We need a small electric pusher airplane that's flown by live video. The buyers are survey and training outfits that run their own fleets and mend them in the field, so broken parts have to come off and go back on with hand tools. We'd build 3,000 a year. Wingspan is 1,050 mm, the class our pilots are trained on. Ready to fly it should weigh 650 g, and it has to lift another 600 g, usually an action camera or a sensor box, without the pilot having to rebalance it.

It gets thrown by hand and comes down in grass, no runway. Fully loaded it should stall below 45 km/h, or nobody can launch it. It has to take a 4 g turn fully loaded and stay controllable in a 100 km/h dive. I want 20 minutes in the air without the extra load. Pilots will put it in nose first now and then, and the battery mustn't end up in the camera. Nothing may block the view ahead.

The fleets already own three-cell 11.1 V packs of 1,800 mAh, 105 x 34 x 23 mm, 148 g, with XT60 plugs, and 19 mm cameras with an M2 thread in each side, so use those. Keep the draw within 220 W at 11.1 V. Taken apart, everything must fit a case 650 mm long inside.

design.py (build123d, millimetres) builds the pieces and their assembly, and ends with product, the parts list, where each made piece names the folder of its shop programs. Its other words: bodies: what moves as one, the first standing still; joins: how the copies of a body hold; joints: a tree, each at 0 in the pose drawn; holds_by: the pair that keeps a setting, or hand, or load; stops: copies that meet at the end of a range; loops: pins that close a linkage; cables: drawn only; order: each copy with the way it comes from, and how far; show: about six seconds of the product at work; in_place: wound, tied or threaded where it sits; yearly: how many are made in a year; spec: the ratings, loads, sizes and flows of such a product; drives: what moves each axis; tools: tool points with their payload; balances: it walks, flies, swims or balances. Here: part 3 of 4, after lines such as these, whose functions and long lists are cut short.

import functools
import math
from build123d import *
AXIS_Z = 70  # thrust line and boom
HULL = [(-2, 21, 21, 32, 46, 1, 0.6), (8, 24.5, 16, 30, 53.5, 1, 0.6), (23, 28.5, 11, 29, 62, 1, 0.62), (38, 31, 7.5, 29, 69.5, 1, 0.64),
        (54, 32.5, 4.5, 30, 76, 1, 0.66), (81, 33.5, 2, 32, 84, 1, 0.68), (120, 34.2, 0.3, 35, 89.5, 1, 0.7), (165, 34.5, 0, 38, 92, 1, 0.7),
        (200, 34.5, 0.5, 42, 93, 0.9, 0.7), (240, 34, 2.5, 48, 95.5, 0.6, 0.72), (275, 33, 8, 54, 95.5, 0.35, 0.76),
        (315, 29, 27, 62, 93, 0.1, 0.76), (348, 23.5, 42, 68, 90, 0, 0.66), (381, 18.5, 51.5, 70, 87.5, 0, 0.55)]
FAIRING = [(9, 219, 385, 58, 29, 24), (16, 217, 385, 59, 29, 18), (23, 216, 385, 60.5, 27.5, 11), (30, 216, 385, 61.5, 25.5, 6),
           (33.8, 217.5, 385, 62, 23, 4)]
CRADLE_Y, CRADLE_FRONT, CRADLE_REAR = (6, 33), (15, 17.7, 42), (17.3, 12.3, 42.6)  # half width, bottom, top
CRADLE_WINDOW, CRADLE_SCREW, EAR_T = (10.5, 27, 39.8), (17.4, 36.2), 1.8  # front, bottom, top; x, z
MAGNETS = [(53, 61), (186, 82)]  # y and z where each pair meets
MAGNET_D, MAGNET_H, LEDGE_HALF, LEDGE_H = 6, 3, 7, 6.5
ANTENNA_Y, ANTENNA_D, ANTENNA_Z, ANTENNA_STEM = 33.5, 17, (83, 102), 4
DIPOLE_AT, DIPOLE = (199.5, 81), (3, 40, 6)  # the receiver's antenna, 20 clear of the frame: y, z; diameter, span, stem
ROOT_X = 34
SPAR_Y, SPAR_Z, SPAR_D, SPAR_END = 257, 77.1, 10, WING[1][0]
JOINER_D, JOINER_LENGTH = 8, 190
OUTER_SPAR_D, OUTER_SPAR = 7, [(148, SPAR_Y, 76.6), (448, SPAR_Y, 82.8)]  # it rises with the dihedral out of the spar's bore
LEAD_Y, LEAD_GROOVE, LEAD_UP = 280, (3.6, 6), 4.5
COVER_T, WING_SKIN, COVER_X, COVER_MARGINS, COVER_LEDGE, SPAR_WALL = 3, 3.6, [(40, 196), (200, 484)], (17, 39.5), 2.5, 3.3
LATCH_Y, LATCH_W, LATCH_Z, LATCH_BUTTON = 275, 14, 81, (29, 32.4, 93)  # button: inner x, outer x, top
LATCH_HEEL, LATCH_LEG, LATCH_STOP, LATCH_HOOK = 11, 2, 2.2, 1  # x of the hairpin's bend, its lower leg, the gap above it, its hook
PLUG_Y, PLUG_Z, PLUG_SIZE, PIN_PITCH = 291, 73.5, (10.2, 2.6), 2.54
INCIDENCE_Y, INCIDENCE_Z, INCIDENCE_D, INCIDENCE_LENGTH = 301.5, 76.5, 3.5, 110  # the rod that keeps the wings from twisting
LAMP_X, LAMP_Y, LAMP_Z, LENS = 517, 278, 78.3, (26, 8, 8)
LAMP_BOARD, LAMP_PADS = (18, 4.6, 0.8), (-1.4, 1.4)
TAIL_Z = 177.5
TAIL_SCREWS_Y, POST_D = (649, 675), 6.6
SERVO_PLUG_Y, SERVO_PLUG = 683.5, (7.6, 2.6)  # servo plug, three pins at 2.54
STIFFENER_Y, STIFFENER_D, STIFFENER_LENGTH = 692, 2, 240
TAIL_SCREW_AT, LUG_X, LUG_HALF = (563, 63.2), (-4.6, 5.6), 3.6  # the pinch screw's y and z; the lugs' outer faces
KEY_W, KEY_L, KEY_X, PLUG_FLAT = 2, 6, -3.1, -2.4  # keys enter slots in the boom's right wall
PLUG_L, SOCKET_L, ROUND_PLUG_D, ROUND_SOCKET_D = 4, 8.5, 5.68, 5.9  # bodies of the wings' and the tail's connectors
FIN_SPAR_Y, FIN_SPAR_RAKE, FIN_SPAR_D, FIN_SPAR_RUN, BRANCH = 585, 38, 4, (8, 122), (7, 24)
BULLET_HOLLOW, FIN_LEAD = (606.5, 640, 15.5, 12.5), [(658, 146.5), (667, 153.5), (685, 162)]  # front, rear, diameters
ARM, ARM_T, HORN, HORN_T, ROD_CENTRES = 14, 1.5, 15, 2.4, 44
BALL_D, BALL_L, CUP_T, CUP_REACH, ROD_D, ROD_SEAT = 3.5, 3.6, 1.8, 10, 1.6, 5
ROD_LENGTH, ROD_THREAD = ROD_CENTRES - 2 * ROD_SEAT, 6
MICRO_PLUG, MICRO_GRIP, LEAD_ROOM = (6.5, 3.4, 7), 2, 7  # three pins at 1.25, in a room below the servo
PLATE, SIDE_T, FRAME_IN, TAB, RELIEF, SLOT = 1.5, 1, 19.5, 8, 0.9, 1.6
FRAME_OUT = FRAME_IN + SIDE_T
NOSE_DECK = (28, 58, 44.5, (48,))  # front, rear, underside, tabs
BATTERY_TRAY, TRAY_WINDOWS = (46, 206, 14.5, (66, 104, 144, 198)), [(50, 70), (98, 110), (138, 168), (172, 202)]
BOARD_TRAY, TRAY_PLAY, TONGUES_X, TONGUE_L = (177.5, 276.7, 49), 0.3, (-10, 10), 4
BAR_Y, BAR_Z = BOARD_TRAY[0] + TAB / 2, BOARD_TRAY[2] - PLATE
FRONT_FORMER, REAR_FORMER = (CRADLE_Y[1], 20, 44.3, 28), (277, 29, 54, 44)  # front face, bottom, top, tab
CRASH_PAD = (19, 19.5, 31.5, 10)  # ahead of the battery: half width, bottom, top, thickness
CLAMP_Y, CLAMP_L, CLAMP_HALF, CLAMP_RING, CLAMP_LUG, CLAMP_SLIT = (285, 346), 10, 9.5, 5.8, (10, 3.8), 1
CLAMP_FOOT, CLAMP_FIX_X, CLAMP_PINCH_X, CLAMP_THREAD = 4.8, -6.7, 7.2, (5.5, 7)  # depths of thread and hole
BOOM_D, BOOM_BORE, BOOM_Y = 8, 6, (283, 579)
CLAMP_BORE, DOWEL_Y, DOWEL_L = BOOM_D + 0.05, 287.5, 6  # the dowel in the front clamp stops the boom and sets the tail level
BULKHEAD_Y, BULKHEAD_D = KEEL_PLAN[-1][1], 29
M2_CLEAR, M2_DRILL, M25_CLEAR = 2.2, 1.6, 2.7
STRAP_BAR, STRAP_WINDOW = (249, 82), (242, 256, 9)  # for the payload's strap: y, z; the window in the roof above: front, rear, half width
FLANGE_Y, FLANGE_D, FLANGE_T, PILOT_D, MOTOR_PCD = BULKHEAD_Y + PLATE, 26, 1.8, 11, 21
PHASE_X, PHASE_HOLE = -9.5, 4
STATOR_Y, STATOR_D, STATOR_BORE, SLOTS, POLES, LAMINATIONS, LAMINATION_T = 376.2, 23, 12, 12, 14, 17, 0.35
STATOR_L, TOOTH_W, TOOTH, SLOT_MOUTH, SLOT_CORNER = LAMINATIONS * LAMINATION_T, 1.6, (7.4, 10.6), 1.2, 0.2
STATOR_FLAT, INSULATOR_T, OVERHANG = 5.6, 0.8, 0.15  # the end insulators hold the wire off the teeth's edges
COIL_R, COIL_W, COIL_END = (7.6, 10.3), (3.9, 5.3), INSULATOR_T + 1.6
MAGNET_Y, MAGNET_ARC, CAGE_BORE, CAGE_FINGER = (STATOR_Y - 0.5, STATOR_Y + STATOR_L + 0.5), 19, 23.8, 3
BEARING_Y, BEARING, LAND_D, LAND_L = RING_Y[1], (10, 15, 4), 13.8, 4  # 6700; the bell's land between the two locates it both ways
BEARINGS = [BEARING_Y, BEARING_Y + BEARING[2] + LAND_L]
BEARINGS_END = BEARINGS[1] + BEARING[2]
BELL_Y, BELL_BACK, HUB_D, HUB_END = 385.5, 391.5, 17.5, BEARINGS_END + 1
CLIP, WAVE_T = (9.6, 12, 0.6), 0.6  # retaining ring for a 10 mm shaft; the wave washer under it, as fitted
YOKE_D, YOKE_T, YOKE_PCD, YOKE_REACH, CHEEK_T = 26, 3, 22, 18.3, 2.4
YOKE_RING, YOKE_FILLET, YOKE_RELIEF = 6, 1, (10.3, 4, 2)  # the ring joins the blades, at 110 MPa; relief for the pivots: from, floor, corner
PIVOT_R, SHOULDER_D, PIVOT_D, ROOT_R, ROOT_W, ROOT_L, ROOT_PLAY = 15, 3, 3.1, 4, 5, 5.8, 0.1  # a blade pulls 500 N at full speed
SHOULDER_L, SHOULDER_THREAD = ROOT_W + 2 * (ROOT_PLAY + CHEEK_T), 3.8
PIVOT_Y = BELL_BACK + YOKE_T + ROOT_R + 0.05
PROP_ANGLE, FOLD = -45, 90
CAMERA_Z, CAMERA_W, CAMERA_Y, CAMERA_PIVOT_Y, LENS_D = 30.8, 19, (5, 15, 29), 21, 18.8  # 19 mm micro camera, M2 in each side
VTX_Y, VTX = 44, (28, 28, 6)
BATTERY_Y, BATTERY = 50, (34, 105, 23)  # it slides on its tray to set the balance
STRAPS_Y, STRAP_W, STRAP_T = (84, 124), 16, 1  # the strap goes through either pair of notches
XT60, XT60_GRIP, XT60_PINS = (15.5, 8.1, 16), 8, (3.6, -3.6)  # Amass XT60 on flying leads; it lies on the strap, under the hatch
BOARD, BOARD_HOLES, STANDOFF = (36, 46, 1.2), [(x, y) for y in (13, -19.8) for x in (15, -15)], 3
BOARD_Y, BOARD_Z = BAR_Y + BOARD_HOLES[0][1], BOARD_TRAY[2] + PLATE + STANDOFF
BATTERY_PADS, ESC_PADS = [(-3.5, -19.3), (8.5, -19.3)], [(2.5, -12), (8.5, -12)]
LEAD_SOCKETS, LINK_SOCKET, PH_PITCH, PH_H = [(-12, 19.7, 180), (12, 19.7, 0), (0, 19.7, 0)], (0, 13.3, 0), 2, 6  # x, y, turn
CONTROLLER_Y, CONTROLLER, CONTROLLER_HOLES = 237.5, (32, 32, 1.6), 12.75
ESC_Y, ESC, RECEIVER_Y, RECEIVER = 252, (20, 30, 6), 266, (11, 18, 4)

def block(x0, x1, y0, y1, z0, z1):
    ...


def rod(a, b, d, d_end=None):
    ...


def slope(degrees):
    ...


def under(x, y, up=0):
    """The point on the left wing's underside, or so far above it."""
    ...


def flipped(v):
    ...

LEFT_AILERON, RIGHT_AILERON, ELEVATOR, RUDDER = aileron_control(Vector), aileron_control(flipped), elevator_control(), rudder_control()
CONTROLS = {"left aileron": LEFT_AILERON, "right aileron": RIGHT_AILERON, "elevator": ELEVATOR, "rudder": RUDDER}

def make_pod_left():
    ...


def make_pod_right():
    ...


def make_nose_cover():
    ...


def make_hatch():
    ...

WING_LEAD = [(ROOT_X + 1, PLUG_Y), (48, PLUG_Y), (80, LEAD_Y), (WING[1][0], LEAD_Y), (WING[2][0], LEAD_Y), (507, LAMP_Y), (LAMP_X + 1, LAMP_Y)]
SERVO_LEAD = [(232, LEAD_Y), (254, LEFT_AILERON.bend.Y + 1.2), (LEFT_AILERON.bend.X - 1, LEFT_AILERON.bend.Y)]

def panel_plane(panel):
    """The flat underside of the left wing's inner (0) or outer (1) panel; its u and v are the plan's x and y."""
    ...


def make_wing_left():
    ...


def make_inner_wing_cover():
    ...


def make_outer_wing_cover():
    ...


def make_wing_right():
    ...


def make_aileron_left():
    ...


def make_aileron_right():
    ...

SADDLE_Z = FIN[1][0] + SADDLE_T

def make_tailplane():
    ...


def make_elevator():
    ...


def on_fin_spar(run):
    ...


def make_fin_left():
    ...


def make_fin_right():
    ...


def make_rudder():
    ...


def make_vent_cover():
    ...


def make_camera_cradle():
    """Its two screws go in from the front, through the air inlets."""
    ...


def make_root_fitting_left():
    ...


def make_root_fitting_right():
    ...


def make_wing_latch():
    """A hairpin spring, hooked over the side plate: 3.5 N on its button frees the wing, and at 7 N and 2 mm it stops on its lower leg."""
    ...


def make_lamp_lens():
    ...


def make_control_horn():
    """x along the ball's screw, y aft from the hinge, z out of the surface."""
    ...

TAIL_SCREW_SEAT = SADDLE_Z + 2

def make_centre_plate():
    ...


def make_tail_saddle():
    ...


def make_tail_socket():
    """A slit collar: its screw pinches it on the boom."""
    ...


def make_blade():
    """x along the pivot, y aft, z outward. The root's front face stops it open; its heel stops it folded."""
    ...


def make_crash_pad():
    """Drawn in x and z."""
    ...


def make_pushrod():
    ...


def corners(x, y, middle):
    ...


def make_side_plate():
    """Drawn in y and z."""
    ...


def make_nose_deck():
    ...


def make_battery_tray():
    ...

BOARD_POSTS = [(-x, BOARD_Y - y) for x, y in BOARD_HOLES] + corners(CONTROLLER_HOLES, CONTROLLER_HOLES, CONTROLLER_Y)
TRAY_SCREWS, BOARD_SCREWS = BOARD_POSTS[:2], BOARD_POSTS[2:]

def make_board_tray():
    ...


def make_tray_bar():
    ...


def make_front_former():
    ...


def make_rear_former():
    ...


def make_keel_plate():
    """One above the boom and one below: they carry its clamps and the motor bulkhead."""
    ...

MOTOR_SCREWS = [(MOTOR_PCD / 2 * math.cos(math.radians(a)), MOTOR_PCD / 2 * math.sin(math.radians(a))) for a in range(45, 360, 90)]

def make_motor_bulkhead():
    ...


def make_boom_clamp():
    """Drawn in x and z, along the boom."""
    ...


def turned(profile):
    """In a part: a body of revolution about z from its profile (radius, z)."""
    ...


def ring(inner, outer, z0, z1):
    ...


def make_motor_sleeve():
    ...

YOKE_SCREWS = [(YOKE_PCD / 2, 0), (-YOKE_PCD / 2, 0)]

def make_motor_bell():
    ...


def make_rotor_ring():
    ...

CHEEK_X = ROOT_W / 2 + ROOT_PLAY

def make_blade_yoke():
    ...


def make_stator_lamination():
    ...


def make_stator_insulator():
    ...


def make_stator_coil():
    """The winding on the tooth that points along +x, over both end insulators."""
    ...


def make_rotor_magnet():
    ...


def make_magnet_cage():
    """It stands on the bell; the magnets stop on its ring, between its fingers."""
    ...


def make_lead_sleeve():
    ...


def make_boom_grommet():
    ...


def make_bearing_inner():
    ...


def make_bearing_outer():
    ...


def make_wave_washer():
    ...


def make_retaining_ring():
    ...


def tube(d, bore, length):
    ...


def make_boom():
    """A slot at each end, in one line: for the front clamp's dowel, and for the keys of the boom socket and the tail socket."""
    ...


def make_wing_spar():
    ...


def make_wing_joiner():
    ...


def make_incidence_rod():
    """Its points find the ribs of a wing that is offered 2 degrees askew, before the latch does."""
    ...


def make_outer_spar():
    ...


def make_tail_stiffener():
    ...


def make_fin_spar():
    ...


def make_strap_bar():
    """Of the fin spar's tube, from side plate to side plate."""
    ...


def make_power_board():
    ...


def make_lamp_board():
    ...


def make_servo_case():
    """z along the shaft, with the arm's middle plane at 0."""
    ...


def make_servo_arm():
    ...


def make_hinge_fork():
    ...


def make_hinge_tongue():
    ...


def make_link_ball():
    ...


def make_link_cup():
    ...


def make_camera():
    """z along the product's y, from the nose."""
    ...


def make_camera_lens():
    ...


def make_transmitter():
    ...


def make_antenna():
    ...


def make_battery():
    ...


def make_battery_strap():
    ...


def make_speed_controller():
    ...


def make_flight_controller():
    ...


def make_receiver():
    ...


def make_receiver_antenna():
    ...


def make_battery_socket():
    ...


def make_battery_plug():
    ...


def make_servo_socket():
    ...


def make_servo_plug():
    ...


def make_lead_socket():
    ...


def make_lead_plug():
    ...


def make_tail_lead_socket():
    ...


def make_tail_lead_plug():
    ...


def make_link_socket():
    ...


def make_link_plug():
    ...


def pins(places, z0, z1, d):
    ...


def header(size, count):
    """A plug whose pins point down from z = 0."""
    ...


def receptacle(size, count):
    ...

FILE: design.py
def make_root_plug():
    return header(PLUG_SIZE, 4)


def make_root_socket():
    return receptacle(PLUG_SIZE, 4)


def make_tailplane_plug():
    return header(SERVO_PLUG, 3)


def make_tailplane_socket():
    return receptacle(SERVO_PLUG, 3)


def make_boom_plug():
    with BuildPart() as part:
        add(tube(ROUND_PLUG_D, 0, PLUG_L))
        add(block(-4, PLUG_FLAT, -3, 3, 0, PLUG_L), mode=Mode.SUBTRACT)
        add(pins(corners(1, 1, 0), -3.5, 0, 0.6))
    return part.part


def make_boom_socket():
    """Its key lies in the boom's slot, ahead of the tail socket's, which enters before the pins do."""
    with BuildPart() as part:
        add(tube(ROUND_SOCKET_D, 0, SOCKET_L))
        add(block(0.1 - BOOM_D / 2, 0, -KEY_W / 2, KEY_W / 2, 0, SOCKET_L - KEY_L - 0.3))
        add(pins(corners(1, 1, 0), 4, SOCKET_L, 0.58), mode=Mode.SUBTRACT)
        add([rod((x, y, SOCKET_L - 0.5), (x, y, SOCKET_L), 0.58, 1.4) for x, y in corners(1, 1, 0)], mode=Mode.SUBTRACT)
    return part.part


def make_spacer():
    return tube(4, M2_CLEAR, STANDOFF)


def screw(d, length, head, high):
    with BuildPart() as part:
        turned([(0, -length), (d / 2 - 0.2, -length), (d / 2, 0.2 - length), (d / 2, 0), (head / 2, 0), (head / 2, high - 0.2),
                (head / 2 - 0.2, high), (0, high)])
        with BuildSketch(Plane.XY.offset(high)):
            RegularPolygon(1 if d > 2 else 0.75, 6, major_radius=False)
        extrude(amount=-high / 2, mode=Mode.SUBTRACT)
    return part.part

def cap_screw(length, d=2):
    return screw(d, length, {1.6: 3, 2: 3.8, 2.5: 4.5}[d], d)


def make_blade_screw():
    """A shoulder screw: its nut seats on the shoulder and leaves the blade free."""
    with BuildPart() as part:
        add(screw(2, SHOULDER_L + SHOULDER_THREAD, 5, 2))
        add(rod((0, 0, 0), (0, 0, -SHOULDER_L), SHOULDER_D - 0.03))
    return part.part


def nut(d, flats, high, collar=0):
    with BuildPart() as part:
        with BuildSketch():
            RegularPolygon(flats / 2, 6, major_radius=False)
        extrude(amount=high)
        if collar:
            add(rod((0, 0, high), (0, 0, high + collar), flats - 0.3))
        add(rod((0, 0, 0), (0, 0, high + collar), d), mode=Mode.SUBTRACT)
    return part.part


def heat_insert(d):
    return ring(d, d + 1, -4, 0)


def make_magnet():
    return tube(MAGNET_D, 0, MAGNET_H)


# ---------------------------------------------------------------- where the pieces stand
def stand(at, z_dir, x_dir=None):
    return Plane(origin=at, x_dir=x_dir, z_dir=z_dir).location


def across_at(y, z=0):
    """For a piece drawn in x and z, whose rear face is at y."""
    return stand((0, y, z), (0, -1, 0), (1, 0, 0))


def outboard(side, x, y, z):
    return stand((side * x, y, z), (side, 0, 0), (0, 1, 0))


def cover_places(panel):
    """The left cover, and the same one turned over for the right wing."""
    plane = panel_plane(panel)
    return [plane.location, stand(flipped(plane.offset(COVER_T).origin), -flipped(plane.z_dir), flipped(plane.x_dir))]


SIDES = (1, -1)  # left, right
MOTOR = stand((0, 0, AXIS_Z), (0, 1, 0), (1, 0, 0))
ROTOR = MOTOR * Rot(0, 0, PROP_ANGLE)
FLIP = Rot(180, 0, 0)
BLADES = [ROTOR * Rot(0, 0, a) * stand((0, -PIVOT_R, PIVOT_Y), (0, -1, 0), (1, 0, 0)) for a in (0, 180)]
CLAMP_MIDDLES = [y + CLAMP_L / 2 for y in CLAMP_Y]
KEEL_OUT = CLAMP_HALF + PLATE
BOARD_TOP = Pos(0, BOARD_Y, BOARD_Z + BOARD[2]) * Rot(0, 0, 180)
ON_BOARD = [BOARD_TOP * Pos(x, y) * Rot(0, 0, turn) for x, y, turn in (*LEAD_SOCKETS, LINK_SOCKET)]
SPAR_RISE = Vector(OUTER_SPAR[1]) - Vector(OUTER_SPAR[0])
SOCKET_X = FAIRING[-1][0] - SOCKET_L
FIN_TOP = stand((0, SERVO_PLUG_Y, SADDLE_Z), (0, 0, 1), (0, 1, 0))
BATTERY_Z = BATTERY_TRAY[2] + PLATE
XT60_Y, XT60_Z = STRAPS_Y[0] + STRAP_W / 2, BATTERY_Z + BATTERY[2] + STRAP_T + XT60[1] / 2
PLUGGED = [LEFT_AILERON, RIGHT_AILERON, RUDDER]  # the elevator's servo carries the tailplane's plug
HANDS = (Vector, flipped)

if __name__ == "__main__":
    side_plate, keel_plate, clamp, magnet, latch = make_side_plate(), make_keel_plate(), make_boom_clamp(), make_magnet(), make_wing_latch()
    lamination, coil, rotor_magnet = make_stator_lamination(), make_stator_coil(), make_rotor_magnet()
    inner_ring, outer_ring, blade, blade_screw = make_bearing_inner(), make_bearing_outer(), make_blade(), make_blade_screw()
    spar, outer_spar, inner_cover, outer_cover = make_wing_spar(), make_outer_spar(), make_inner_wing_cover(), make_outer_wing_cover()
    lens, lamp_board, root_plug, root_socket = make_lamp_lens(), make_lamp_board(), make_root_plug(), make_root_socket()
    servo_case, servo_arm, horn, fork, tongue = make_servo_case(), make_servo_arm(), make_control_horn(), make_hinge_fork(), make_hinge_tongue()
    servo_socket, servo_plug, insulator = make_servo_socket(), make_servo_plug(), make_stator_insulator()
    pushrod, ball, cup, controls = make_pushrod(), make_link_ball(), make_link_cup(), list(CONTROLS.values())
    lead_socket, lead_plug, spacer, insert = make_lead_socket(), make_lead_plug(), make_spacer(), heat_insert(2)
    m2x5, m2x6, m2x8, m2x10, link_screw = cap_screw(5), cap_screw(6), cap_screw(8), cap_screw(10), cap_screw(8, 1.6)
    m2_nut, lock_nut, link_nut = nut(2, 4, 1.6), nut(2, 4, 1.6, 0.6), nut(1.6, 3.2, 1.3, 0.48)
    assembly = Compound(children=[
        make_pod_left(),  # Pod left-1
        make_pod_right(),  # Pod right-1
        make_nose_cover(),  # Nose cover-1
        make_hatch(),  # Hatch-1
        make_vent_cover(),  # Vent cover-1
        make_camera_cradle(),  # Camera cradle-1
        *[Pos(0, y, z - drop) * magnet for drop in (MAGNET_H, 0) for y, z in MAGNETS],  # Magnet
        *[stand((x, 0, 0), (1, 0, 0), (0, 1, 0)) * side_plate for x in (FRAME_IN, -FRAME_OUT)],  # Side plate
        Pos(0, 0, NOSE_DECK[2]) * make_nose_deck(),  # Nose deck-1
        Pos(0, 0, BATTERY_TRAY[2]) * make_battery_tray(),  # Battery tray-1
        Pos(0, 0, BOARD_TRAY[2]) * make_board_tray(),  # Board tray-1
        Pos(0, 0, BAR_Z) * make_tray_bar(),  # Tray bar-1
        *[Pos(x, y, BOARD_Z + BOARD[2]) * m2x10 for x, y in TRAY_SCREWS],  # Tray screw
        *[Pos(x, y, BAR_Z) * FLIP * m2_nut for x, y in TRAY_SCREWS],  # Tray nut
        across_at(FRONT_FORMER[0] + PLATE) * make_front_former(),  # Front former-1
        across_at(FRONT_FORMER[0] + PLATE + CRASH_PAD[3]) * make_crash_pad(),  # Crash pad-1
        across_at(REAR_FORMER[0] + PLATE) * make_rear_former(),  # Rear former-1
        *[Pos(0, 0, AXIS_Z + z) * keel_plate for z in (CLAMP_HALF, -KEEL_OUT)],  # Keel plate
        MOTOR * Pos(0, 0, BULKHEAD_Y) * make_motor_bulkhead(),  # Motor bulkhead-1
        *[MOTOR * Pos(0, 0, y) * clamp for y in CLAMP_Y],  # Boom clamp
        *[stand((CLAMP_FIX_X, y, AXIS_Z + s * KEEL_OUT), (0, 0, s)) * m2x6 for s in SIDES for y in CLAMP_MIDDLES],  # Keel screw
        *[Pos(CLAMP_PINCH_X, y, AXIS_Z - CLAMP_LUG[1]) * FLIP * m2x8 for y in CLAMP_MIDDLES],  # Pinch screw
        outboard(-1, -KEY_X, DOWEL_Y, AXIS_Z) * tube(KEY_W, 0, DOWEL_L),  # Boom dowel-1
        MOTOR * Pos(0, 0, BOOM_Y[0]) * make_boom(),  # Boom-1
        MOTOR * Pos(0, 0, BOOM_Y[0]) * make_boom_grommet(),  # Boom grommet-1
        MOTOR * Pos(0, 0, BOOM_Y[1] - SOCKET_L) * make_boom_socket(),  # Boom socket-1
        MOTOR * Pos(0, 0, BOOM_Y[1]) * make_boom_plug(),  # Boom plug-1
        MOTOR * make_motor_sleeve(),  # Motor sleeve-1
        *[MOTOR * Pos(x, y, FLANGE_Y + FLANGE_T) * m2x5 for x, y in MOTOR_SCREWS],  # Motor screw
        *[MOTOR * Pos(x, y, BULKHEAD_Y) * FLIP * m2_nut for x, y in MOTOR_SCREWS],  # Motor nut
        *[MOTOR * Pos(0, 0, STATOR_Y + k * LAMINATION_T) * lamination for k in range(LAMINATIONS)],  # Stator lamination
        *[MOTOR * Pos(0, 0, y) * insulator for y in (STATOR_Y - INSULATOR_T, STATOR_Y + STATOR_L)],  # Stator insulator
        *[MOTOR * Rot(0, 0, k * 360 / SLOTS) * coil for k in range(SLOTS)],  # Stator coil
        MOTOR * Pos(PHASE_X, 0, 0) * make_lead_sleeve(),  # Lead sleeve-1
        *[MOTOR * Pos(0, 0, y) * inner_ring for y in BEARINGS],  # Bearing inner ring
        *[ROTOR * Pos(0, 0, y) * outer_ring for y in BEARINGS],  # Bearing outer ring
        MOTOR * Pos(0, 0, BEARINGS_END) * make_wave_washer(),  # Wave washer-1
        MOTOR * Pos(0, 0, BEARINGS_END + WAVE_T) * make_retaining_ring(),  # Retaining ring-1
        ROTOR * make_motor_bell(),  # Motor bell-1
        ROTOR * make_rotor_ring(),  # Rotor ring-1
        ROTOR * Pos(0, 0, MAGNET_Y[1]) * make_magnet_cage(),  # Magnet cage-1
        *[ROTOR * Rot(0, 0, k * 360 / POLES) * rotor_magnet for k in range(POLES)],  # Rotor magnet
        ROTOR * Pos(0, 0, BELL_BACK) * make_blade_yoke(),  # Blade yoke-1
        *[ROTOR * Pos(x, y, BELL_BACK + YOKE_RING) * m2x10 for x, y in YOKE_SCREWS],  # Yoke screw
        *[place * blade for place in BLADES],  # Blade
        *[place * stand((CHEEK_X + CHEEK_T, 0, 0), (1, 0, 0)) * blade_screw for place in BLADES],  # Blade screw
        *[place * stand((-CHEEK_X - CHEEK_T, 0, 0), (-1, 0, 0), (0, 0, 1)) * lock_nut for place in BLADES],  # Blade nut
        MOTOR * Pos(0, AXIS_Z - CAMERA_Z, 0) * make_camera(),  # Camera-1
        MOTOR * Pos(0, AXIS_Z - CAMERA_Z, 0) * make_camera_lens(),  # Camera lens-1
        *[outboard(s, CAMERA_W / 2 + 1.56, CAMERA_PIVOT_Y, CAMERA_Z) * m2x5 for s in SIDES],  # Camera screw
        *[stand((s * CRADLE_SCREW[0], CRADLE_Y[1] - EAR_T, CRADLE_SCREW[1]), (0, -1, 0)) * m2x5 for s in SIDES],  # Cradle screw
        *[stand((s * CRADLE_SCREW[0], CRADLE_Y[1] + PLATE, CRADLE_SCREW[1]), (0, 1, 0), (0, 0, 1)) * m2_nut for s in SIDES],  # Cradle nut
        Pos(0, VTX_Y, NOSE_DECK[2] + PLATE) * make_transmitter(),  # Video transmitter-1
        Pos(0, ANTENNA_Y, 0) * make_antenna(),  # Antenna-1
        Pos(0, BATTERY_Y + BATTERY[1] / 2, BATTERY_Z) * make_battery(),  # Battery-1
        Pos(0, STRAPS_Y[0], 0) * make_battery_strap(),  # Battery strap-1
        BOARD_TOP * Pos(0, 0, -BOARD[2]) * make_power_board(),  # Power board-1
        Pos(0, CONTROLLER_Y, BOARD_Z) * make_flight_controller(),  # Flight controller-1
        *[Pos(x, y, BOARD_Z - STANDOFF) * spacer for x, y in BOARD_POSTS],  # Board spacer
        *[Pos(x, y, BOARD_Z + (BOARD if k < 2 else CONTROLLER)[2]) * m2x8 for k, (x, y) in enumerate(BOARD_SCREWS)],  # Board screw
        *[Pos(x, y, BOARD_TRAY[2]) * FLIP * Rot(0, 0, 30) * m2_nut for x, y in BOARD_SCREWS],  # Board nut
        across_at(XT60_Y, XT60_Z) * make_battery_socket(),  # Battery socket-1
        across_at(XT60_Y, XT60_Z) * make_battery_plug(),  # Battery plug-1
        *[place * lead_socket for place in ON_BOARD[:2]],  # Lead socket
        *[place * lead_plug for place in ON_BOARD[:2]],  # Lead plug
        ON_BOARD[2] * make_tail_lead_socket(),  # Tail lead socket-1
        ON_BOARD[2] * make_tail_lead_plug(),  # Tail lead plug-1
        ON_BOARD[3] * make_link_socket(),  # Signal socket-1
        ON_BOARD[3] * make_link_plug(),  # Signal plug-1
        Pos(0, ESC_Y, BOARD_TRAY[2] - ESC[2]) * make_speed_controller(),  # Speed controller-1
        Pos(0, RECEIVER_Y, BOARD_TRAY[2] + PLATE) * make_receiver(),  # Receiver-1
        Pos(0, *DIPOLE_AT) * make_receiver_antenna(),  # Receiver antenna-1
        outboard(1, -JOINER_LENGTH / 2, SPAR_Y, SPAR_Z) * make_wing_joiner(),  # Wing joiner-1
        outboard(1, -INCIDENCE_LENGTH / 2, INCIDENCE_Y, INCIDENCE_Z) * make_incidence_rod(),  # Incidence rod-1
        outboard(1, -FRAME_OUT, *STRAP_BAR) * make_strap_bar(),  # Strap bar-1
        *[Pos(0, LATCH_Y, LATCH_Z) * Rot(0, 0, a) * latch for a in (0, 180)],  # Wing latch
        *[outboard(s, SOCKET_X, PLUG_Y, PLUG_Z) * root_socket for s in SIDES],  # Root socket
        make_wing_left(),  # Wing left-1
        make_wing_right(),  # Wing right-1
        make_root_fitting_left(),  # Root fitting left-1
        make_root_fitting_right(),  # Root fitting right-1
        *[outboard(s, ROOT_X, PLUG_Y, PLUG_Z) * root_plug for s in SIDES],  # Root plug
        *[outboard(s, ROOT_X, SPAR_Y, SPAR_Z) * spar for s in SIDES],  # Wing spar
        *[stand(hand(Vector(OUTER_SPAR[0])), hand(SPAR_RISE)) * outer_spar for hand in HANDS],  # Outer spar
        *[outboard(s, LAMP_X, LAMP_Y, LAMP_Z) * lens for s in SIDES],  # Lamp lens
        outboard(1, LAMP_X, LAMP_Y, LAMP_Z) * lamp_board,  # Red lamp board-1
        outboard(-1, LAMP_X, LAMP_Y, LAMP_Z) * lamp_board,  # Green lamp board-1
        *[place * inner_cover for place in cover_places(0)],  # Inner wing cover
        *[place * outer_cover for place in cover_places(1)],  # Outer wing cover
        make_aileron_left(),  # Aileron left-1
        make_aileron_right(),  # Aileron right-1
        make_fin_left(),  # Fin left-1
        make_fin_right(),  # Fin right-1
        make_tail_socket(),  # Tail socket-1
        outboard(1, LUG_X[1], *TAIL_SCREW_AT) * heat_insert(2.5),  # Socket insert-1
        outboard(-1, -LUG_X[0], *TAIL_SCREW_AT) * cap_screw(10, 2.5),  # Tail screw-1
        stand(on_fin_spar(FIN_SPAR_RUN[0]), on_fin_spar(1) - on_fin_spar(0)) * make_fin_spar(),  # Fin spar-1
        make_tail_saddle(),  # Tail saddle-1
        *[Pos(0, y, SADDLE_Z) * insert for y in TAIL_SCREWS_Y],  # Saddle insert
        FIN_TOP * Pos(0, 0, -SOCKET_L) * make_tailplane_socket(),  # Tailplane socket-1
        FIN_TOP * make_tailplane_plug(),  # Tailplane plug-1
        make_rudder(),  # Rudder-1
        make_tailplane(),  # Tailplane-1
        make_centre_plate(),  # Centre plate-1
        *[Pos(0, y, TAIL_SCREW_SEAT) * m2x6 for y in TAIL_SCREWS_Y],  # Tailplane screw
        outboard(1, -STIFFENER_LENGTH / 2, STIFFENER_Y, TAIL_Z - 0.5 - STIFFENER_D / 2) * make_tail_stiffener(),  # Tail stiffener-1
        make_elevator(),  # Elevator-1
        *[p.location * fork for c in controls for p in c.points],  # Hinge fork
        *[p.location * tongue for c in controls for p in c.points],  # Hinge tongue
        *[c.servo.location * servo_case for c in controls],  # Servo
        *[c.lever.location * servo_arm for c in controls],  # Servo arm
        *[c.plug.location * servo_socket for c in PLUGGED],  # Servo socket
        *[c.plug.location * servo_plug for c in PLUGGED],  # Servo plug
        *[c.horn.location * horn for c in controls],  # Control horn
        *[c.rod.location * pushrod for c in controls],  # Pushrod
        *[p.location * cup for c in controls for p in c.cups],  # Link cup
        *[p.location * ball for c in controls for p in c.balls],  # Link ball
        *[p.offset(BALL_L / 2).location * link_screw for c in controls for p in c.balls],  # Link screw
        *[p.offset(-BALL_L / 2 - t).location * FLIP * link_nut for c in controls for p, t in zip(c.balls, (ARM_T, HORN_T))],  # Link nut
    ])


# ---------------------------------------------------------------- the product
def copies(name, count, first=1):
    return [f"{name}-{k}" for k in range(first, first + count)]


def xyz(v):
    return [round(c, 3) for c in Vector(v)]


def made(material, finish, *names, **more):
    return {name: {"folder": name.lower().replace(" ", "_"), "material": material, "finish": finish, **more} for name in names}


def bought(what, grams, finish, material, **more):
    return {"bought": what, "grams": grams, "finish": finish, "material": material, **more}


def connector(name, what, plug_grams, socket_grams, finish):
    return {f"{name} {half}": bought(f"{what}: {half}", grams, finish, "PA6") for half, grams in (("plug", plug_grams), ("socket", socket_grams))}


def thread(male, d, pitch, a, b):
    return {"male": male, "d": d, "pitch": pitch, "from": a, "to": b}


def put(names, way=None, travel=30):
    return {"put": [names] if isinstance(names, str) else names, **({"from": xyz(way), "travel": travel} if way else {})}


def group(name, *steps):
    return {"group": name, "steps": list(steps)}


def cable(d, colour, *corners):
    """A cable on the airframe through its corners, which are rounded to more than three diameters."""
    points = [Vector(p) for p in corners]
    legs = [(b - a).normalized() for a, b in zip(points, points[1:])]
    through = [(points[0], legs[0])]
    for corner, before, after in zip(points[1:], legs, legs[1:]):
        cut = max(3.1 * d * slope(before.get_angle(after) / 2), 1)
        through += [(corner - before * cut, before), (corner + after * cut, after)]
    through.append((points[-1], legs[-1]))
    through = [b for a, b in zip([None] + through, through) if not a or (b[0] - a[0]).dot(b[1]) > 0.3]
    return {"d": d, "finish": f"{colour} rubber", "through": [["airframe", xyz(p), xyz(way)] for p, way in through]}


def ribbon(across, *corners):
    """A servo lead: ground, 5 V and pulse lie side by side."""
    return [cable(CORE_D, colour, *(Vector(p) + across * (k * CORE_D) for p in corners)) for k, colour in enumerate(CORES, -1)]


CORE_D, CORES = 0.7, ("black", "red", "orange")
X, Y, Z = Vector(1, 0, 0), Vector(0, 1, 0), Vector(0, 0, 1)
WHITE, ORANGE, BLACK, CARBON = "#e4ecf7 plastic", "#e0481e plastic", "black plastic", "#1d1e21 plastic"
SERVO = "digital servo 4.3 g, 5 V, 0.07 N m, 0.1 s per 60 degrees"
CAMERA = "FPV camera 19 mm, 5 V 0.6 W"
BALL_LINK, HINGE_POINT = "ball link M1.6 with 3.5 mm ball", "nylon hinge point 2 x 25 with steel pin and barbed legs"
BEARING_NAME = "stainless ball bearing W 61700 X-2ZS 10 x 15 x 4, limiting speed 43,000 rpm"
SURFACES = ["Aileron left-1", "Aileron right-1", "Elevator-1", "Rudder-1"]
CARRIERS = ["Wing left-1", "Wing right-1", "Tailplane-1", "Fin right-1"]
HINGED = [k for k, c in enumerate(CONTROLS.values()) for p in c.points]  # the surface that each hinge point belongs to
CROSS_PLATES = ["Nose deck-1", "Battery tray-1", "Tray bar-1", "Front former-1", "Rear former-1", "Keel plate-1", "Keel plate-2"]
STACK, COILS = copies("Stator lamination", LAMINATIONS), copies("Stator coil", SLOTS)
BOARD_FACE = BOARD_Z + BOARD[2]
PLUG_TOP, RECEIVER_TOP = BOARD_FACE + PH_H + 1.5, BOARD_TRAY[2] + PLATE + RECEIVER[2]
UNDER_TRAY = BOARD_TRAY[2] - ESC[2] / 2
PLATFORM = [0, 262, HULL[10][4]]


def link_parts(k, end):
    return [f"Link {part}-{2 * k - 1 + end}" for part in ("ball", "screw", "nut")]


def hinge_points(k):
    """The copies of surface k's hinge points, as (fork, tongue)."""
    return [[f"Hinge fork-{n}", f"Hinge tongue-{n}"] for n, surface in enumerate(HINGED, 1) if surface == k - 1]


def servo_steps(k, n, c):
    """Seat servo k, and lay its connector n in the pocket."""
    return [put([f"Servo-{k}", f"Servo arm-{k}"], c.arm, 20),
            group(f"servo lead {k}", put(f"Servo socket-{n}"), put(f"Servo plug-{n}", c.plug.z_dir, 10)), put(f"@servo lead {k}", c.arm, 20)]


def control_steps(k, c):
    """Hinge the surface, then close its linkage."""
    pull = c.rod.z_dir
    ends = [[f"Link cup-{2 * k - 1 + end}", link_parts(k, end)[0]] for end in (0, 1)]
    steps = [group(f"surface {k}", put(SURFACES[k - 1]), put(f"Control horn-{k}", c.out, 20),
                   *[put(halves, -c.hinge.y_dir, 15) for halves in hinge_points(k)]), put(f"@surface {k}", c.hinge.y_dir, 50),
             group(f"pushrod {k}", put(f"Pushrod-{k}"), put(ends[0], -pull, 10), put(ends[1], pull, 10)), put(f"@pushrod {k}", c.arm, 20)]
    for end, ball in enumerate(c.balls):
        steps += [put(link_parts(k, end)[1], ball.z_dir, 10), put(link_parts(k, end)[2], -ball.z_dir, 6)]
    return steps


def wing_steps(k, hand, name, lamp):
    c, out = list(CONTROLS.values())[k - 1], hand(X)
    return [group(f"{name} wing", put(f"Wing {name}-1"),
                  group(f"{name} spar", put(f"Wing spar-{k}"), put(f"Outer spar-{k}", hand(SPAR_RISE.normalized()), 55)),
                  put(f"@{name} spar", -Z, 25), put(f"Root fitting {name}-1", -out), put(f"Root plug-{k}", -out, 10), *servo_steps(k, k, c),
                  put(f"{lamp} lamp board-1", out, 15), put(f"Lamp lens-{k}", out, 15),
                  put([f"Inner wing cover-{k}", f"Outer wing cover-{k}"], -Z, 25), *control_steps(k, c)),
            put(f"@{name} wing", out, 80)]


def phase_wire(k):
    """It lies in a loop under the board tray: 145 ahead of the rear former, of which the drawn tray takes 130."""
    x, (dx, dz) = -8 + 2 * k, [(-0.45, -0.8), (-0.45, 0.8), (0.9, 0)][k]
    beside, tooth = -CLAMP_HALF - 1.9 + dx, math.radians([-1, 1, 0][k] * 360 / SLOTS)
    loop = [(x, y, z) for y, z in ((ESC_Y + ESC[1] / 2, UNDER_TRAY), (274, UNDER_TRAY), (274, 36.2), (215, 36.2), (215, 22), (262, 22))]
    return cable(1.5, "black", *loop, (x + 4, 295, 52), (x + 4, 308, 55), (x + 4, 321, 63), (beside, 338, AXIS_Z + dz), (beside, 357, AXIS_Z + dz),
                 (PHASE_X + dx, 363.5, AXIS_Z + dz), (PHASE_X + dx, FLANGE_Y + FLANGE_T + 2.6, AXIS_Z + dz),
                 (-9 * math.cos(tooth), STATOR_Y - COIL_END, AXIS_Z + 9 * math.sin(tooth)))


def battery_leads(pad, x, colour):
    """From the power board forward over it to the connector, and on into the pack."""
    u, v, end = -pad[0], BOARD_Y - pad[1], XT60_Y - XT60[2] - XT60_GRIP
    return [cable(2.4, colour, (u, v, BOARD_FACE), (u, v, 72.5), (u, 168, 72.5), (x, XT60_Y + 12, XT60_Z), (x, XT60_Y, XT60_Z)),
            cable(2.4, colour, (x, end, XT60_Z), (x, end - 4, XT60_Z), (x, BATTERY_Y + 5, BATTERY_Z + BATTERY[2]))]


def boom_lead(side):
    x, y, z, lane = 1.5 * side, BOARD_Y - LEAD_SOCKETS[2][1], AXIS_Z + 0.9 * side, side - 3.5
    return cable(1.6, "brown", (x, y, PLUG_TOP), (x, y, 71), (x, y + 8, 71), (lane, y + 20, 71), (lane, 250, 71), (0, BOOM_Y[0] - 8, z),
                 (0, BOOM_Y[1] - SOCKET_L, z))


def fin_lead(across, up, *beyond):
    return ribbon(across, (0, BOOM_Y[1] + PLUG_L, AXIS_Z + up), (0, BULLET_HOLLOW[0] + 3, AXIS_Z + up), *beyond)


def servo_lead(c):
    """The servo's own short lead, from its base to its plug."""
    back = c.plug.from_local_coords((0, 0, MICRO_PLUG[2] + MICRO_GRIP))
    corner = back + c.plug.z_dir * (c.lead - back).dot(c.plug.z_dir)
    return ribbon(c.arm, corner + c.shaft * (LEAD_ROOM / 2), corner, back)


def wing_leads(hand):
    """From inboard on the power board, and from aft at the root: aileron pulse, 5 V, ground, 5 V for the lamp."""
    def groove(stations, shift):
        return [under(x, y + shift, LEAD_UP) for x, y in [(49, PLUG_Y - 0.3), *stations]]

    def from_root(pin):
        return [(x, PLUG_Y + pin * PIN_PITCH, PLUG_Z) for x in (ROOT_X + PLUG_L, 41)]

    def to_root(pin):
        x, y = LEAD_SOCKETS[1][0] + pin * PH_PITCH, BOARD_Y - LEAD_SOCKETS[1][1]
        lane, contact = 13.5 + 1.1 * pin, PLUG_Y - pin * PIN_PITCH
        return [(x, y, PLUG_TOP), (x, y, 67), (x, y + 8, 67), (lane, y + 22, 67), (lane, 250, 67), (lane, 272, PLUG_Z), (lane, contact, PLUG_Z),
                (SOCKET_X, contact, PLUG_Z)]

    servo = LEFT_AILERON
    to_servo = [*groove([*WING_LEAD[2:4], SERVO_LEAD[0]], 0.7), servo.bend - servo.shaft * 15, servo.bend, servo.plug.origin]
    ways = [*[(1, colour, to_root(k - 1.5)) for k, colour in enumerate(("orange", "red", "black", "red"))],
            *[(CORE_D, colour, [*from_root(k + 0.5), *(p + Z * (k * CORE_D) for p in to_servo)]) for k, colour in enumerate(CORES, -1)],
            *[(0.8, colour, [*from_root(pin), *(p + Z * up for p in groove(WING_LEAD[2:-1], -0.9)), (LAMP_X, LAMP_Y + pad, LAMP_Z)])
              for colour, pin, up, pad in zip(("red", "black"), (-1.5, -0.5), (0.45, -0.45), LAMP_PADS)]]
    return [cable(d, colour, *(hand(Vector(p)) for p in way)) for d, colour, way in ways]


product = {
    "name": "Foam FPV airplane, 1050 mm span, with a folding pusher propeller round its tail boom",
    "yearly": 3000,
    "balances": True,
    "pieces": {
        **made("foam", WHITE, "Pod left", "Pod right", "Nose cover", "Hatch", "Wing left", "Wing right", "Aileron left", "Aileron right",
               "Inner wing cover", "Outer wing cover", "Fin left", "Fin right", "Rudder", "Tailplane", "Elevator", "Crash pad"),
        **made("ASA", ORANGE, "Vent cover", "Camera cradle", "Root fitting left", "Root fitting right", "Centre plate"),
        **made("ASA", WHITE, "Tail saddle"),
        **made("PC-ABS", ORANGE, "Wing latch", flexible=True),
        **made("PC", "clear", "Lamp lens"),
        **made("PA6-GF30", "#26272a plastic", "Blade", "Tail socket", "Control horn"),
        **made("PBT-GF30", "#26272a plastic", "Stator insulator", "Magnet cage"),
        **made("phenolic laminate", CARBON, "Side plate", "Nose deck", "Battery tray", "Board tray", "Tray bar", "Front former", "Rear former",
               "Keel plate", "Motor bulkhead"),
        **made("aluminium 6063-T6", "aluminium", "Boom clamp"),
        **made("aluminium 6061-T6", "black anodised aluminium", "Motor sleeve", "Motor bell"),
        **made("aluminium 7075-T6", "black anodised aluminium", "Blade yoke"),
        **made("electrical steel M270-35A", "steel", "Stator lamination"),
        **made("mild steel S235", "blackened steel", "Rotor ring"),
        **made("stainless steel 304", "stainless steel", "Pushrod",
               threads=[thread(True, ROD_D, 0.35, [0, 0, z], [0, 0, z + ROD_THREAD]) for z in (0, ROD_LENGTH - ROD_THREAD)]),
        **made("FR4", "black", "Power board", "Red lamp board", "Green lamp board"),
        # Carbon tube and rod are bought by the metre; the maker saws them, points joiner and incidence rod, and slots the boom
        "Boom": bought("roll-wrapped carbon tube 8 x 6 x 296", 10, CARBON, "carbon fibre"),

        "Wing spar": bought("roll-wrapped carbon tube 10 x 8.1 x 164", 6.9, CARBON, "carbon fibre"),
        "Wing joiner": bought("roll-wrapped carbon tube 8 x 6 x 190", 6.5, CARBON, "carbon fibre"),
        "Incidence rod": bought("carbon rod 3.5 x 110", 1.6, CARBON, "carbon fibre"),
        "Outer spar": bought("roll-wrapped carbon tube 7 x 6 x 300", 4.7, CARBON, "carbon fibre"),
        "Fin spar": bought("carbon tube 4 x 2.5 x 114", 1.3, CARBON, "carbon fibre"),
        "Strap bar": bought("carbon tube 4 x 2.5 x 41", 0.5, CARBON, "carbon fibre"),
        "Tail stiffener": bought("carbon rod 2 x 240", 1.2, CARBON, "carbon fibre"),
        "Stator coil": bought("motor winding: 13 turns of enamelled copper wire 0.5, in delta for 1650 rpm/V, 11.1 V 20 A", 0.5, "copper", "copper"),
        "Lead sleeve": bought("silicone insulating sleeve 4 x 0.3 x 4, as a grommet", 0.03, "black rubber", "silicone"),
        "Boom grommet": bought("silicone insulating sleeve 6 x 0.5 x 8, as a grommet", 0.08, "black rubber", "silicone"),
        "Rotor magnet": bought("arc magnet N52H 7 x 4.2 x 1.2", 0.25, "nickel", "neodymium"),
        "Bearing inner ring": bought(BEARING_NAME, 0.7, "steel", "steel"),
        "Bearing outer ring": bought(BEARING_NAME, 1.2, "steel", "steel"),
        "Wave washer": bought("wave washer 10.1 x 12 x 0.15, free height 1.2, 12 N at 0.6", 0.04, "stainless steel", "spring steel", flexible=True),
        "Retaining ring": bought("retaining ring without lugs for a 10 mm shaft", 0.2, "stainless steel", "spring steel", flexible=True),
        "Blade screw": bought("shoulder screw 3 x 10 with M2 thread, grade 12.9", 0.9, "blackened steel", "steel",
                              threads=[thread(True, 2, 0.4, [0, 0, -SHOULDER_L], [0, 0, -SHOULDER_L - SHOULDER_THREAD])]),
        "Servo": bought(SERVO, 4, BLACK, "plastic"),
        "Servo arm": bought(SERVO, 0.3, BLACK, "plastic"),
        "Hinge fork": bought(HINGE_POINT, 0.05, "white plastic", "PA6"),
        "Hinge tongue": bought(HINGE_POINT, 0.05, "white plastic", "PA6"),
        # The pushrod forms its own thread in the nylon cup, which locks it; a half turn of a cup sets the neutral
        "Link cup": bought(BALL_LINK, 0.1, BLACK, "PA6", threads=[thread(False, ROD_D, 0.35, [CUP_REACH, 0, 0], [ROD_SEAT - 0.8, 0, 0])]),
        "Link ball": bought(BALL_LINK, 0.12, "blackened steel", "steel"),
        "Camera lens": bought(CAMERA, 0.5, "#2f4a2c plastic", "glass"),
        "Camera": bought(CAMERA, 8, BLACK, "plastic",
                         threads=[thread(False, 2, 0.4, [s * CAMERA_W / 2, 0, CAMERA_PIVOT_Y], [s * (CAMERA_W / 2 - 4), 0, CAMERA_PIVOT_Y])
                                  for s in SIDES]),
        "Video transmitter": bought("5.8 GHz video transmitter with heat sink, 5 V 3 W", 11, "black anodised aluminium", "aluminium"),
        "Antenna": bought("5.8 GHz antenna with MMCX plug", 5, BLACK, "plastic"),
        # Such packs have no protection board: the power board's fuses and the speed controller's cut-off guard it, and it is charged outside
        "Battery": bought("lithium-polymer battery 3S 11.1 V 1800 mAh 30C with balance lead", 148, "#17181b plastic", "plastic"),
        "Battery strap": bought("rubber-faced hook-and-loop strap 16 x 180", 2.4, "black fabric", "fabric"),
        "Speed controller": bought("brushless speed controller 20 A, 2 to 3 cells, with bullet sockets, brake, low-voltage and thermal cut-off", 12,
                                   "#b3221c plastic", "plastic"),
        "Flight controller": bought("wing flight controller with gyroscope, accelerometer, barometer and Bluetooth for set-up, 5 V 0.7 W", 9,
                                    "#1b2f55 plastic", "FR4"),
        "Receiver": bought("2.4 GHz receiver with U.FL antenna socket, 5 V 0.3 W", 1.5, BLACK, "plastic"),
        "Receiver antenna": bought("2.4 GHz T antenna 40 mm on coaxial cable with U.FL plug", 0.7, BLACK, "plastic"),
        **connector("Battery", "XT60 connector, 30 A continuous", 3.3, 3.3, "#e8b81c plastic"),
        **connector("Servo", "wire-to-wire connector, 3 pins at 1.25, 1 A", 0.1, 0.1, "white plastic"),
        **connector("Lead", "JST PH connector, 4 pins, 2 A", 0.2, 0.3, "white plastic"),
        **connector("Tail lead", "JST PH connector, 5 pins, 2 A", 0.25, 0.38, "white plastic"),
        **connector("Signal", "JST PH connector, 8 pins, 2 A", 0.4, 0.6, "white plastic"),
        **connector("Root", "strip connector, 4 contacts at 2.54, 3 A", 0.3, 0.4, BLACK),
        **connector("Tailplane", "strip connector, 3 contacts at 2.54, 3 A", 0.2, 0.3, BLACK),
        **connector("Boom", "keyed round connector, 4 contacts at 2, 2 A", 0.2, 0.3, BLACK),
        "Board spacer": bought("nylon spacer 4 x 2.2 x 3", 0.03, "white plastic", "PA6"),
        "Magnet": {"bought": "MAGNET 6x3"},
        "Saddle insert": {"bought": "INSERT M2x4"},
        "Socket insert": {"bought": "INSERT M2.5x4"},
        "Boom dowel": {"bought": "ISO2338 2x6"},
        **{name: {"bought": size, "finish": "blackened steel"} for size, names in {
            "ISO4762 M2x5": ["Motor screw", "Camera screw", "Cradle screw"], "ISO4762 M2x6": ["Keel screw", "Tailplane screw"],
            "ISO4762 M2x8": ["Pinch screw", "Board screw"], "ISO4762 M2x10": ["Yoke screw", "Tray screw"], "ISO4762 M2.5x10": ["Tail screw"],
            "ISO4762 M1.6x8": ["Link screw"], "ISO4032 M2": ["Board nut", "Motor nut", "Tray nut", "Cradle nut"], "ISO10511 M2": ["Blade nut"],
            "ISO10511 M1.6": ["Link nut"]}.items()
           for name in names},
    },
    "bodies": {
        "airframe": ["Side plate-1"],
        "rotor": ["Motor bell-1", "Rotor ring-1", "Magnet cage-1", "Blade yoke-1", *copies("Rotor magnet", POLES),
                  *(c for name in ("Bearing outer ring", "Yoke screw", "Blade screw", "Blade nut") for c in copies(name, 2))],
        "blade 1": ["Blade-1"],
        "blade 2": ["Blade-2"],
        **{body_name: members for k, name in enumerate(CONTROLS, 1) for body_name, members in (
            (name, [SURFACES[k - 1], f"Control horn-{k}", *link_parts(k, 1), *(tongue for fork, tongue in hinge_points(k))]),
            (f"{name} arm", [f"Servo arm-{k}", *link_parts(k, 0)]),
            (f"{name} rod", [f"Pushrod-{k}", *copies("Link cup", 2, 2 * k - 1)]))},
    },
    "joins": [
        # Frame and boom
        *[[c, side, "glue"] for c in (*CROSS_PLATES, "Wing joiner-1", "Incidence rod-1", "Strap bar-1") for side in copies("Side plate", 2)],
        *[[c, "Motor bulkhead-1", "glue"] for c in copies("Keel plate", 2) + copies("Motor nut", 4)],
        *[[c, "Tray bar-1", "glue"] for c in copies("Tray nut", 2)],
        *[[c, "Front former-1", "glue"] for c in ("Crash pad-1", *copies("Cradle nut", 2))],
        *[[c, "Board tray-1", "glue"] for c in copies("Board spacer", 2)],
        *[["Boom-1", c, "clamp"] for c in (*copies("Boom clamp", 2), "Tail socket-1")], ["Boom dowel-1", "Boom clamp-1", "press"],
        ["Boom grommet-1", "Boom-1", "press"], ["Boom socket-1", "Boom-1", "glue"],
        # Motor
        *[[sheet, "Motor sleeve-1", "glue"] for sheet in STACK], ["Lead sleeve-1", "Motor sleeve-1", "press"],
        ["Stator insulator-1", STACK[0], "glue"], ["Stator insulator-2", STACK[-1], "glue"],
        *[[c, end, "tie"] for c in COILS for end in copies("Stator insulator", 2)],
        # Light retaining compound sets under the wave washer's preload; warmed, it lets the rotor be drawn off
        *[[r, "Motor sleeve-1", "glue"] for r in copies("Bearing inner ring", 2)],
        ["Rotor ring-1", "Motor bell-1", "glue"], ["Retaining ring-1", "Motor sleeve-1", "snap"],
        *[[m, "Rotor ring-1", "glue"] for m in ("Magnet cage-1", *copies("Rotor magnet", POLES))],
        *[[r, "Motor bell-1", "press"] for r in copies("Bearing outer ring", 2)],
        # Pod
        ["Pod left-1", "Pod right-1", "glue"], ["Pod left-1", "Side plate-1", "glue"], ["Pod right-1", "Side plate-2", "glue"],
        *[[c, half, "glue"] for c in ("Nose cover-1", "Vent cover-1", "Magnet-2", "Receiver antenna-1") for half in ("Pod left-1", "Pod right-1")],
        ["Magnet-1", "Nose cover-1", "glue"], ["Magnet-3", "Hatch-1", "glue"], ["Magnet-4", "Hatch-1", "glue"],
        ["Magnet-3", "Magnet-1", "magnet"], ["Magnet-4", "Magnet-2", "magnet"],
        # These three stick on double-sided foam tape, and peel off
        ["Video transmitter-1", "Nose deck-1", "glue"], ["Speed controller-1", "Board tray-1", "glue"], ["Receiver-1", "Board tray-1", "glue"],
        # The strap closes by hook and loop
        ["Battery strap-1", "Battery-1", "tie"], ["Battery strap-1", "Battery tray-1", "tie"],
        *[[c, "Power board-1", "solder"] for c in (*copies("Lead socket", 2), "Tail lead socket-1", "Signal socket-1")],
        ["Battery socket-1", "Battery strap-1", "rests"],
        # Plugs hold by the spring of their contacts, and pull out by hand
        ["Antenna-1", "Video transmitter-1", "press"],
        *[[f"{name} plug-{k}", f"{name} socket-{k}", "press"]
          for name, count in (("Battery", 1), ("Lead", 2), ("Tail lead", 1), ("Signal", 1), ("Root", 2), ("Boom", 1), ("Tailplane", 1), ("Servo", 3))
          for k in range(1, count + 1)],
        # Wings
        *[pair for k, name, lamp in ((1, "left", "Red"), (2, "right", "Green")) for pair in (
            [f"Wing latch-{k}", f"Side plate-{k}", "glue"], [f"Root socket-{k}", f"Pod {name}-1", "glue"],
            [f"Root fitting {name}-1", f"Wing latch-{k}", "snap"], [f"Outer spar-{k}", f"Wing spar-{k}", "glue"],
            [f"Root plug-{k}", f"Root fitting {name}-1", "glue"], [f"Wing spar-{k}", f"Root fitting {name}-1", "glue"],
            *([c, f"Wing {name}-1", "glue"] for c in (f"Root fitting {name}-1", f"Wing spar-{k}", f"Outer spar-{k}", f"Lamp lens-{k}",
                                                      f"{lamp} lamp board-1", f"Inner wing cover-{k}", f"Outer wing cover-{k}")))],
        # Tail
        ["Fin left-1", "Fin right-1", "glue"],
        *[[c, half, "glue"] for c in ("Tail socket-1", "Fin spar-1", "Tail saddle-1") for half in ("Fin left-1", "Fin right-1")],
        *[[c, "Tail socket-1", "glue"] for c in ("Fin spar-1", "Boom plug-1")],
        *[[c, "Tail saddle-1", "glue"] for c in ("Fin spar-1", "Tailplane socket-1")],
        *[[c, "Tailplane-1", "glue"] for c in ("Centre plate-1", "Tail stiffener-1", "Tailplane plug-1")],
        # The knurled inserts are melted in
        ["Socket insert-1", "Tail socket-1", "press"], *[[i, "Tail saddle-1", "press"] for i in copies("Saddle insert", 2)],
        # Servos, their sockets and the tailplane's plug take a dab of hot glue, and come out again; horns and hinge points are glued for good
        *[pair for k in range(4) for pair in ([f"Servo-{k + 1}", CARRIERS[k], "glue"], [f"Control horn-{k + 1}", SURFACES[k], "glue"])],
        *[[f"Servo socket-{n}", c, "glue"] for n, c in enumerate(("Wing left-1", "Wing right-1", "Fin left-1"), 1)],
        *[pair for n, k in enumerate(HINGED, 1) for pair in ([f"Hinge fork-{n}", CARRIERS[k], "glue"], [f"Hinge tongue-{n}", SURFACES[k], "glue"])],
    ],
    "joints": [
        {"name": "propeller", "type": "hinge", "on": "airframe", "moves": "rotor", "at": [0, BEARING_Y, AXIS_Z], "axis": [0, -1, 0]},
        # Spinning holds a blade open; once the motor is braked, the airflow folds it
        *[{"name": f"blade fold {k}", "type": "hinge", "on": "rotor", "moves": f"blade {k}", "at": xyz(place.position),
           "axis": xyz(-Plane(place).x_dir), "range": [0, FOLD], "holds_by": "load"}
          for k, place in enumerate(BLADES, 1)],
        *[joint for name, c in CONTROLS.items() for joint in (
            {"name": name, "type": "hinge", "on": "airframe", "moves": name, "at": xyz(c.hinge.origin), "axis": xyz(c.axis),
             "range": [-c.throw, c.throw]},
            {"name": f"{name} servo", "type": "hinge", "on": "airframe", "moves": f"{name} arm", "at": xyz(c.hub), "axis": xyz(c.shaft)},
            {"name": f"{name} link", "type": "ball", "on": f"{name} arm", "moves": f"{name} rod", "at": xyz(c.arm_ball), "axis": xyz(c.shaft)})],
    ],
    "loops": [{"type": "ball", "between": [f"{name} rod", name], "at": xyz(c.horn_ball), "axis": xyz(c.horn_pin)} for name, c in CONTROLS.items()],
    "stops": [{"joint": f"blade fold {k}", "at": at, "between": [f"Blade-{k}", "Blade yoke-1"]} for k in (1, 2) for at in (0, FOLD)],
    "drives": [
        # 1650 rpm/V: 18,300 rpm unloaded on 11.1 V. On a full pack the propeller would take 20 A; the flight controller reads the shunt and
        # holds the motor to 14 A (0.08 N m, some 7 N of static thrust), and to 200 W (18 A at 11.1 V, 0.10 N m) for the
        # five seconds of a launch, which it starts 0.6 s after it has felt the throw, if the airplane has reached 5 m/s
        {"joint": "propeller", "by": ["Stator coil-1", "Rotor magnet-1"], "rated": 0.08, "peak": 0.10, "speed": 109800, "brake": False},
        # The horn's ball lies 18 to 19 from the hinge, the servo's 14 from its shaft. At top speed and full throw the air takes 0.04 N m at most
        *[{"joint": name, "by": [f"Servo-{k}", f"Servo arm-{k}"], "rated": 0.06, "peak": 0.09, "speed": 435, "brake": False}
          for k, name in enumerate(CONTROLS, 1)],
    ],
    # The added load, an action camera and the like, is strapped on the flat roof over the wing joiner, where it leaves the balance as it is.
    # Its strap runs lengthwise, through the window in the roof and round the strap bar
    "tools": [{"on": "Pod left-1", "at": PLATFORM, "payload_kg": 0.6}],
    # 11.1 V rail, 20 A: battery, XT60 connector, 25 A fuse and 1 milliohm shunt on the power board, 16 AWG to the speed controller,
    #   three 20 AWG phases to the stator (sensorless, braked electrically).
    # 5 V rail, 3 A: a step-down converter on the power board, tapped ahead of the motor's fuse through a 3 A fuse of its own, so that a
    #   shorted motor leaves a steered glide. It feeds the wing leads (aileron pulse, 5 V, ground, lamp), the tail leads inside the boom
    #   (5 V, ground, one pulse each) and, over the 8-core signal lead (four pulses, current, voltage), the flight controller.
    # The flight controller feeds and reads the receiver, feeds the video transmitter and through it the camera, and gives the throttle pulse.
    # Stop: the pilot's arming switch, or loss of signal, cuts the throttle; pulling the battery plug cuts everything.
    "cables": [
        *[c for lead in zip(BATTERY_PADS, XT60_PINS, ("red", "black")) for c in battery_leads(*lead)],
        *[cable(2.4, colour, (-x, BOARD_Y - y, BOARD_Z), (-x, BOARD_Y - y, UNDER_TRAY - 0.5), (1.5 - x, ESC_Y - ESC[1] / 2, UNDER_TRAY - 0.5))
          for (x, y), colour in zip(ESC_PADS, ("red", "black"))],
        *[phase_wire(k) for k in range(3)],
        cable(1.4, "white", (4, ESC_Y - ESC[1] / 2, UNDER_TRAY), (4, CONTROLLER_Y - 6, UNDER_TRAY), (4, CONTROLLER_Y - 6, BOARD_Z)),
        *ribbon(X, (-3, RECEIVER_Y - 5, RECEIVER_TOP), (-3, RECEIVER_Y - 5, 63), (-3, CONTROLLER_Y + 13.5, 63),
                (-3, CONTROLLER_Y + 13.5, BOARD_Z + 4.6)),
        cable(1.1, "black", (0, DIPOLE_AT[0], DIPOLE_AT[1] - DIPOLE[2]), (0, DIPOLE_AT[0], 70.5), (0, 222, 70.5), (3, 245, 66),
              (3, RECEIVER_Y + 5, 66), (3, RECEIVER_Y + 5, RECEIVER_TOP)),  # the antenna's coaxial cable
        cable(1.5, "grey", (0, BOARD_Y - LINK_SOCKET[1], PLUG_TOP), (0, BOARD_Y - LINK_SOCKET[1], 67.2), (0, CONTROLLER_Y - 13.5, 67.2),
              (0, CONTROLLER_Y - 13.5, BOARD_Z + 4.6)),
        cable(1.6, "yellow", (13.5, CONTROLLER_Y - 3, BOARD_Z + 4.6), (13.5, CONTROLLER_Y - 3, 64), (18.6, 220, 64), (18.6, 170, 58),
              (18.6, 150, 48.5), (18.6, 78, 48.5), (10, 66, 48.5), (10, VTX_Y + VTX[1] / 2, 48.5)),
        cable(1.4, "yellow", (0, CAMERA_Y[2], CAMERA_Z + 4), (0, VTX_Y - 3, CAMERA_Z + 4), (0, VTX_Y - 3, NOSE_DECK[2] + PLATE)),
        *wing_leads(Vector), *wing_leads(flipped), *[core for c in PLUGGED for core in servo_lead(c)],
        boom_lead(1), boom_lead(-1),
        *fin_lead(X, 1.3, (RUDDER.bend.X, RUDDER.bend.Y, AXIS_Z + 1.3), RUDDER.bend, RUDDER.plug.origin),
        *fin_lead(Y - Z, -0.7, (1.8, 633, AXIS_Z - 0.7), (1.8, 633, 113), (0, 645, 130), *[(0, y, z) for y, z in FIN_LEAD[:-1]],
                  (0, SERVO_PLUG_Y, SADDLE_Z - SOCKET_L - 0.6)),
        cable(1.6, "brown", (SERVO_PLUG[1] / 2, SERVO_PLUG_Y - 2, SADDLE_Z + 3), (7, SERVO_PLUG_Y - 2.5, SADDLE_Z + 4), ELEVATOR.lead),
    ],
    "order": [
        put("Side plate-2"),
        group("former", put("Front former-1"), put(["Crash pad-1", *copies("Cradle nut", 2)], Y, 15)), put("@former", X),
        *[put(plate, X) for plate in ("Nose deck-1", "Battery tray-1", "Rear former-1")],
        group("bar", put("Tray bar-1"), put(copies("Tray nut", 2), -Z, 10)), put("@bar", X),
        # The tail leads are drawn through the boom on the bench, and their contacts then go into their plug.
        # The boom lines up its clamps before the keel screws are tightened, and through a 0.4 shim the motor while the bulkhead's epoxy sets
        group("keel", group("boom", put("Boom-1"), put("Boom grommet-1", -Y, 10), put("Boom socket-1", Y, 15)), put("@boom"),
              put("Boom clamp-2", -Y, 80), group("clamp", put("Boom clamp-1"), put("Boom dowel-1", -X, 10)), put("@clamp", -Y, 20),
              put("Keel plate-1", Z, 10), put(copies("Keel screw", 2), Z, 15), put(copies("Pinch screw", 2), -Z, 15),
              put("Keel plate-2", -Z, 10), put(copies("Keel screw", 2, 3), -Z, 15)),
        put("@keel", X),
        put("Side plate-1", X, 10), put("Wing joiner-1", X, 130), put("Incidence rod-1", X, 85), put("Strap bar-1", X, 45),
        group("motor", put("Motor sleeve-1"), put("Lead sleeve-1", -Y, 10),
              group("bulkhead", put("Motor bulkhead-1"), put(copies("Motor nut", 4), -Y, 10)), put("@bulkhead", -Y, 10),
              put(copies("Motor screw", 4), Y, 40),
              group("stator", put(STACK[0]), *[put(sheet, Y, 5) for sheet in STACK[1:]], put("Stator insulator-1", -Y, 5),
                    put("Stator insulator-2", Y, 5), *[{"put": [c], "in_place": "wound"} for c in COILS]),
              put("@stator", Y)),
        put("@motor", Y, 220),
        # Each wing lead is made up whole; its plug goes through the side plate as the pod half is offered
        group("left half", put("Pod left-1"), put("Root socket-1", -X, 40)), put("@left half", X, 105), put("Receiver antenna-1", -X, 45),
        group("right half", put("Pod right-1"), put("Root socket-2", X, 40)), put("@right half", -X, 105),
        *[{"put": [f"Wing latch-{k}"], "path": [[0, 0, LATCH_HOOK + 0.1], [30 * side, 0, 0]]} for k, side in enumerate(SIDES, 1)],
        put("Nose cover-1", Z, 45), put("Vent cover-1", Z, 15), put(copies("Magnet", 2), Z, 15),
        # The pod is now glued shut: what follows is fitted, and changed, from outside or through the hatch
        group("rotor", put("Motor bell-1"), put(["Bearing outer ring-1", "Bearing inner ring-1"], -Y, 10),
              put(["Bearing outer ring-2", "Bearing inner ring-2"], Y, 10), put("Rotor ring-1", -Y, 10), put("Magnet cage-1", -Y, 15),
              put(copies("Rotor magnet", POLES), -Y, 15), put("Blade yoke-1", Y, 15), put(copies("Yoke screw", 2), Y, 20)),
        put("@rotor", Y, 210), put("Wave washer-1", Y, 185), put("Retaining ring-1", Y, 185),
        group("camera", put("Camera cradle-1"), put(["Camera-1", "Camera lens-1"], Y), put("Camera screw-1", X, 15), put("Camera screw-2", -X, 15)),
        put("@camera", -Y, 45), put(copies("Cradle screw", 2), -Y, 45),
        {"put": ["Video transmitter-1"], "path": [[0, 40, 0], [0, 0, 55]]}, put("Antenna-1", Z),
        group("boards", put("Board tray-1"), put("Speed controller-1", -Z, 10), put(["Receiver-1", *copies("Board spacer", 8)], Z, 10),
              group("power", put("Power board-1"), put([*copies("Lead socket", 2), "Tail lead socket-1", "Signal socket-1"], Z, 10)),
              put("@power", Z, 10), put("Flight controller-1", Z, 10), put(copies("Board screw", 6), Z, 20), put(copies("Board nut", 6), -Z, 10),
              put("Signal plug-1", Z, 15)),
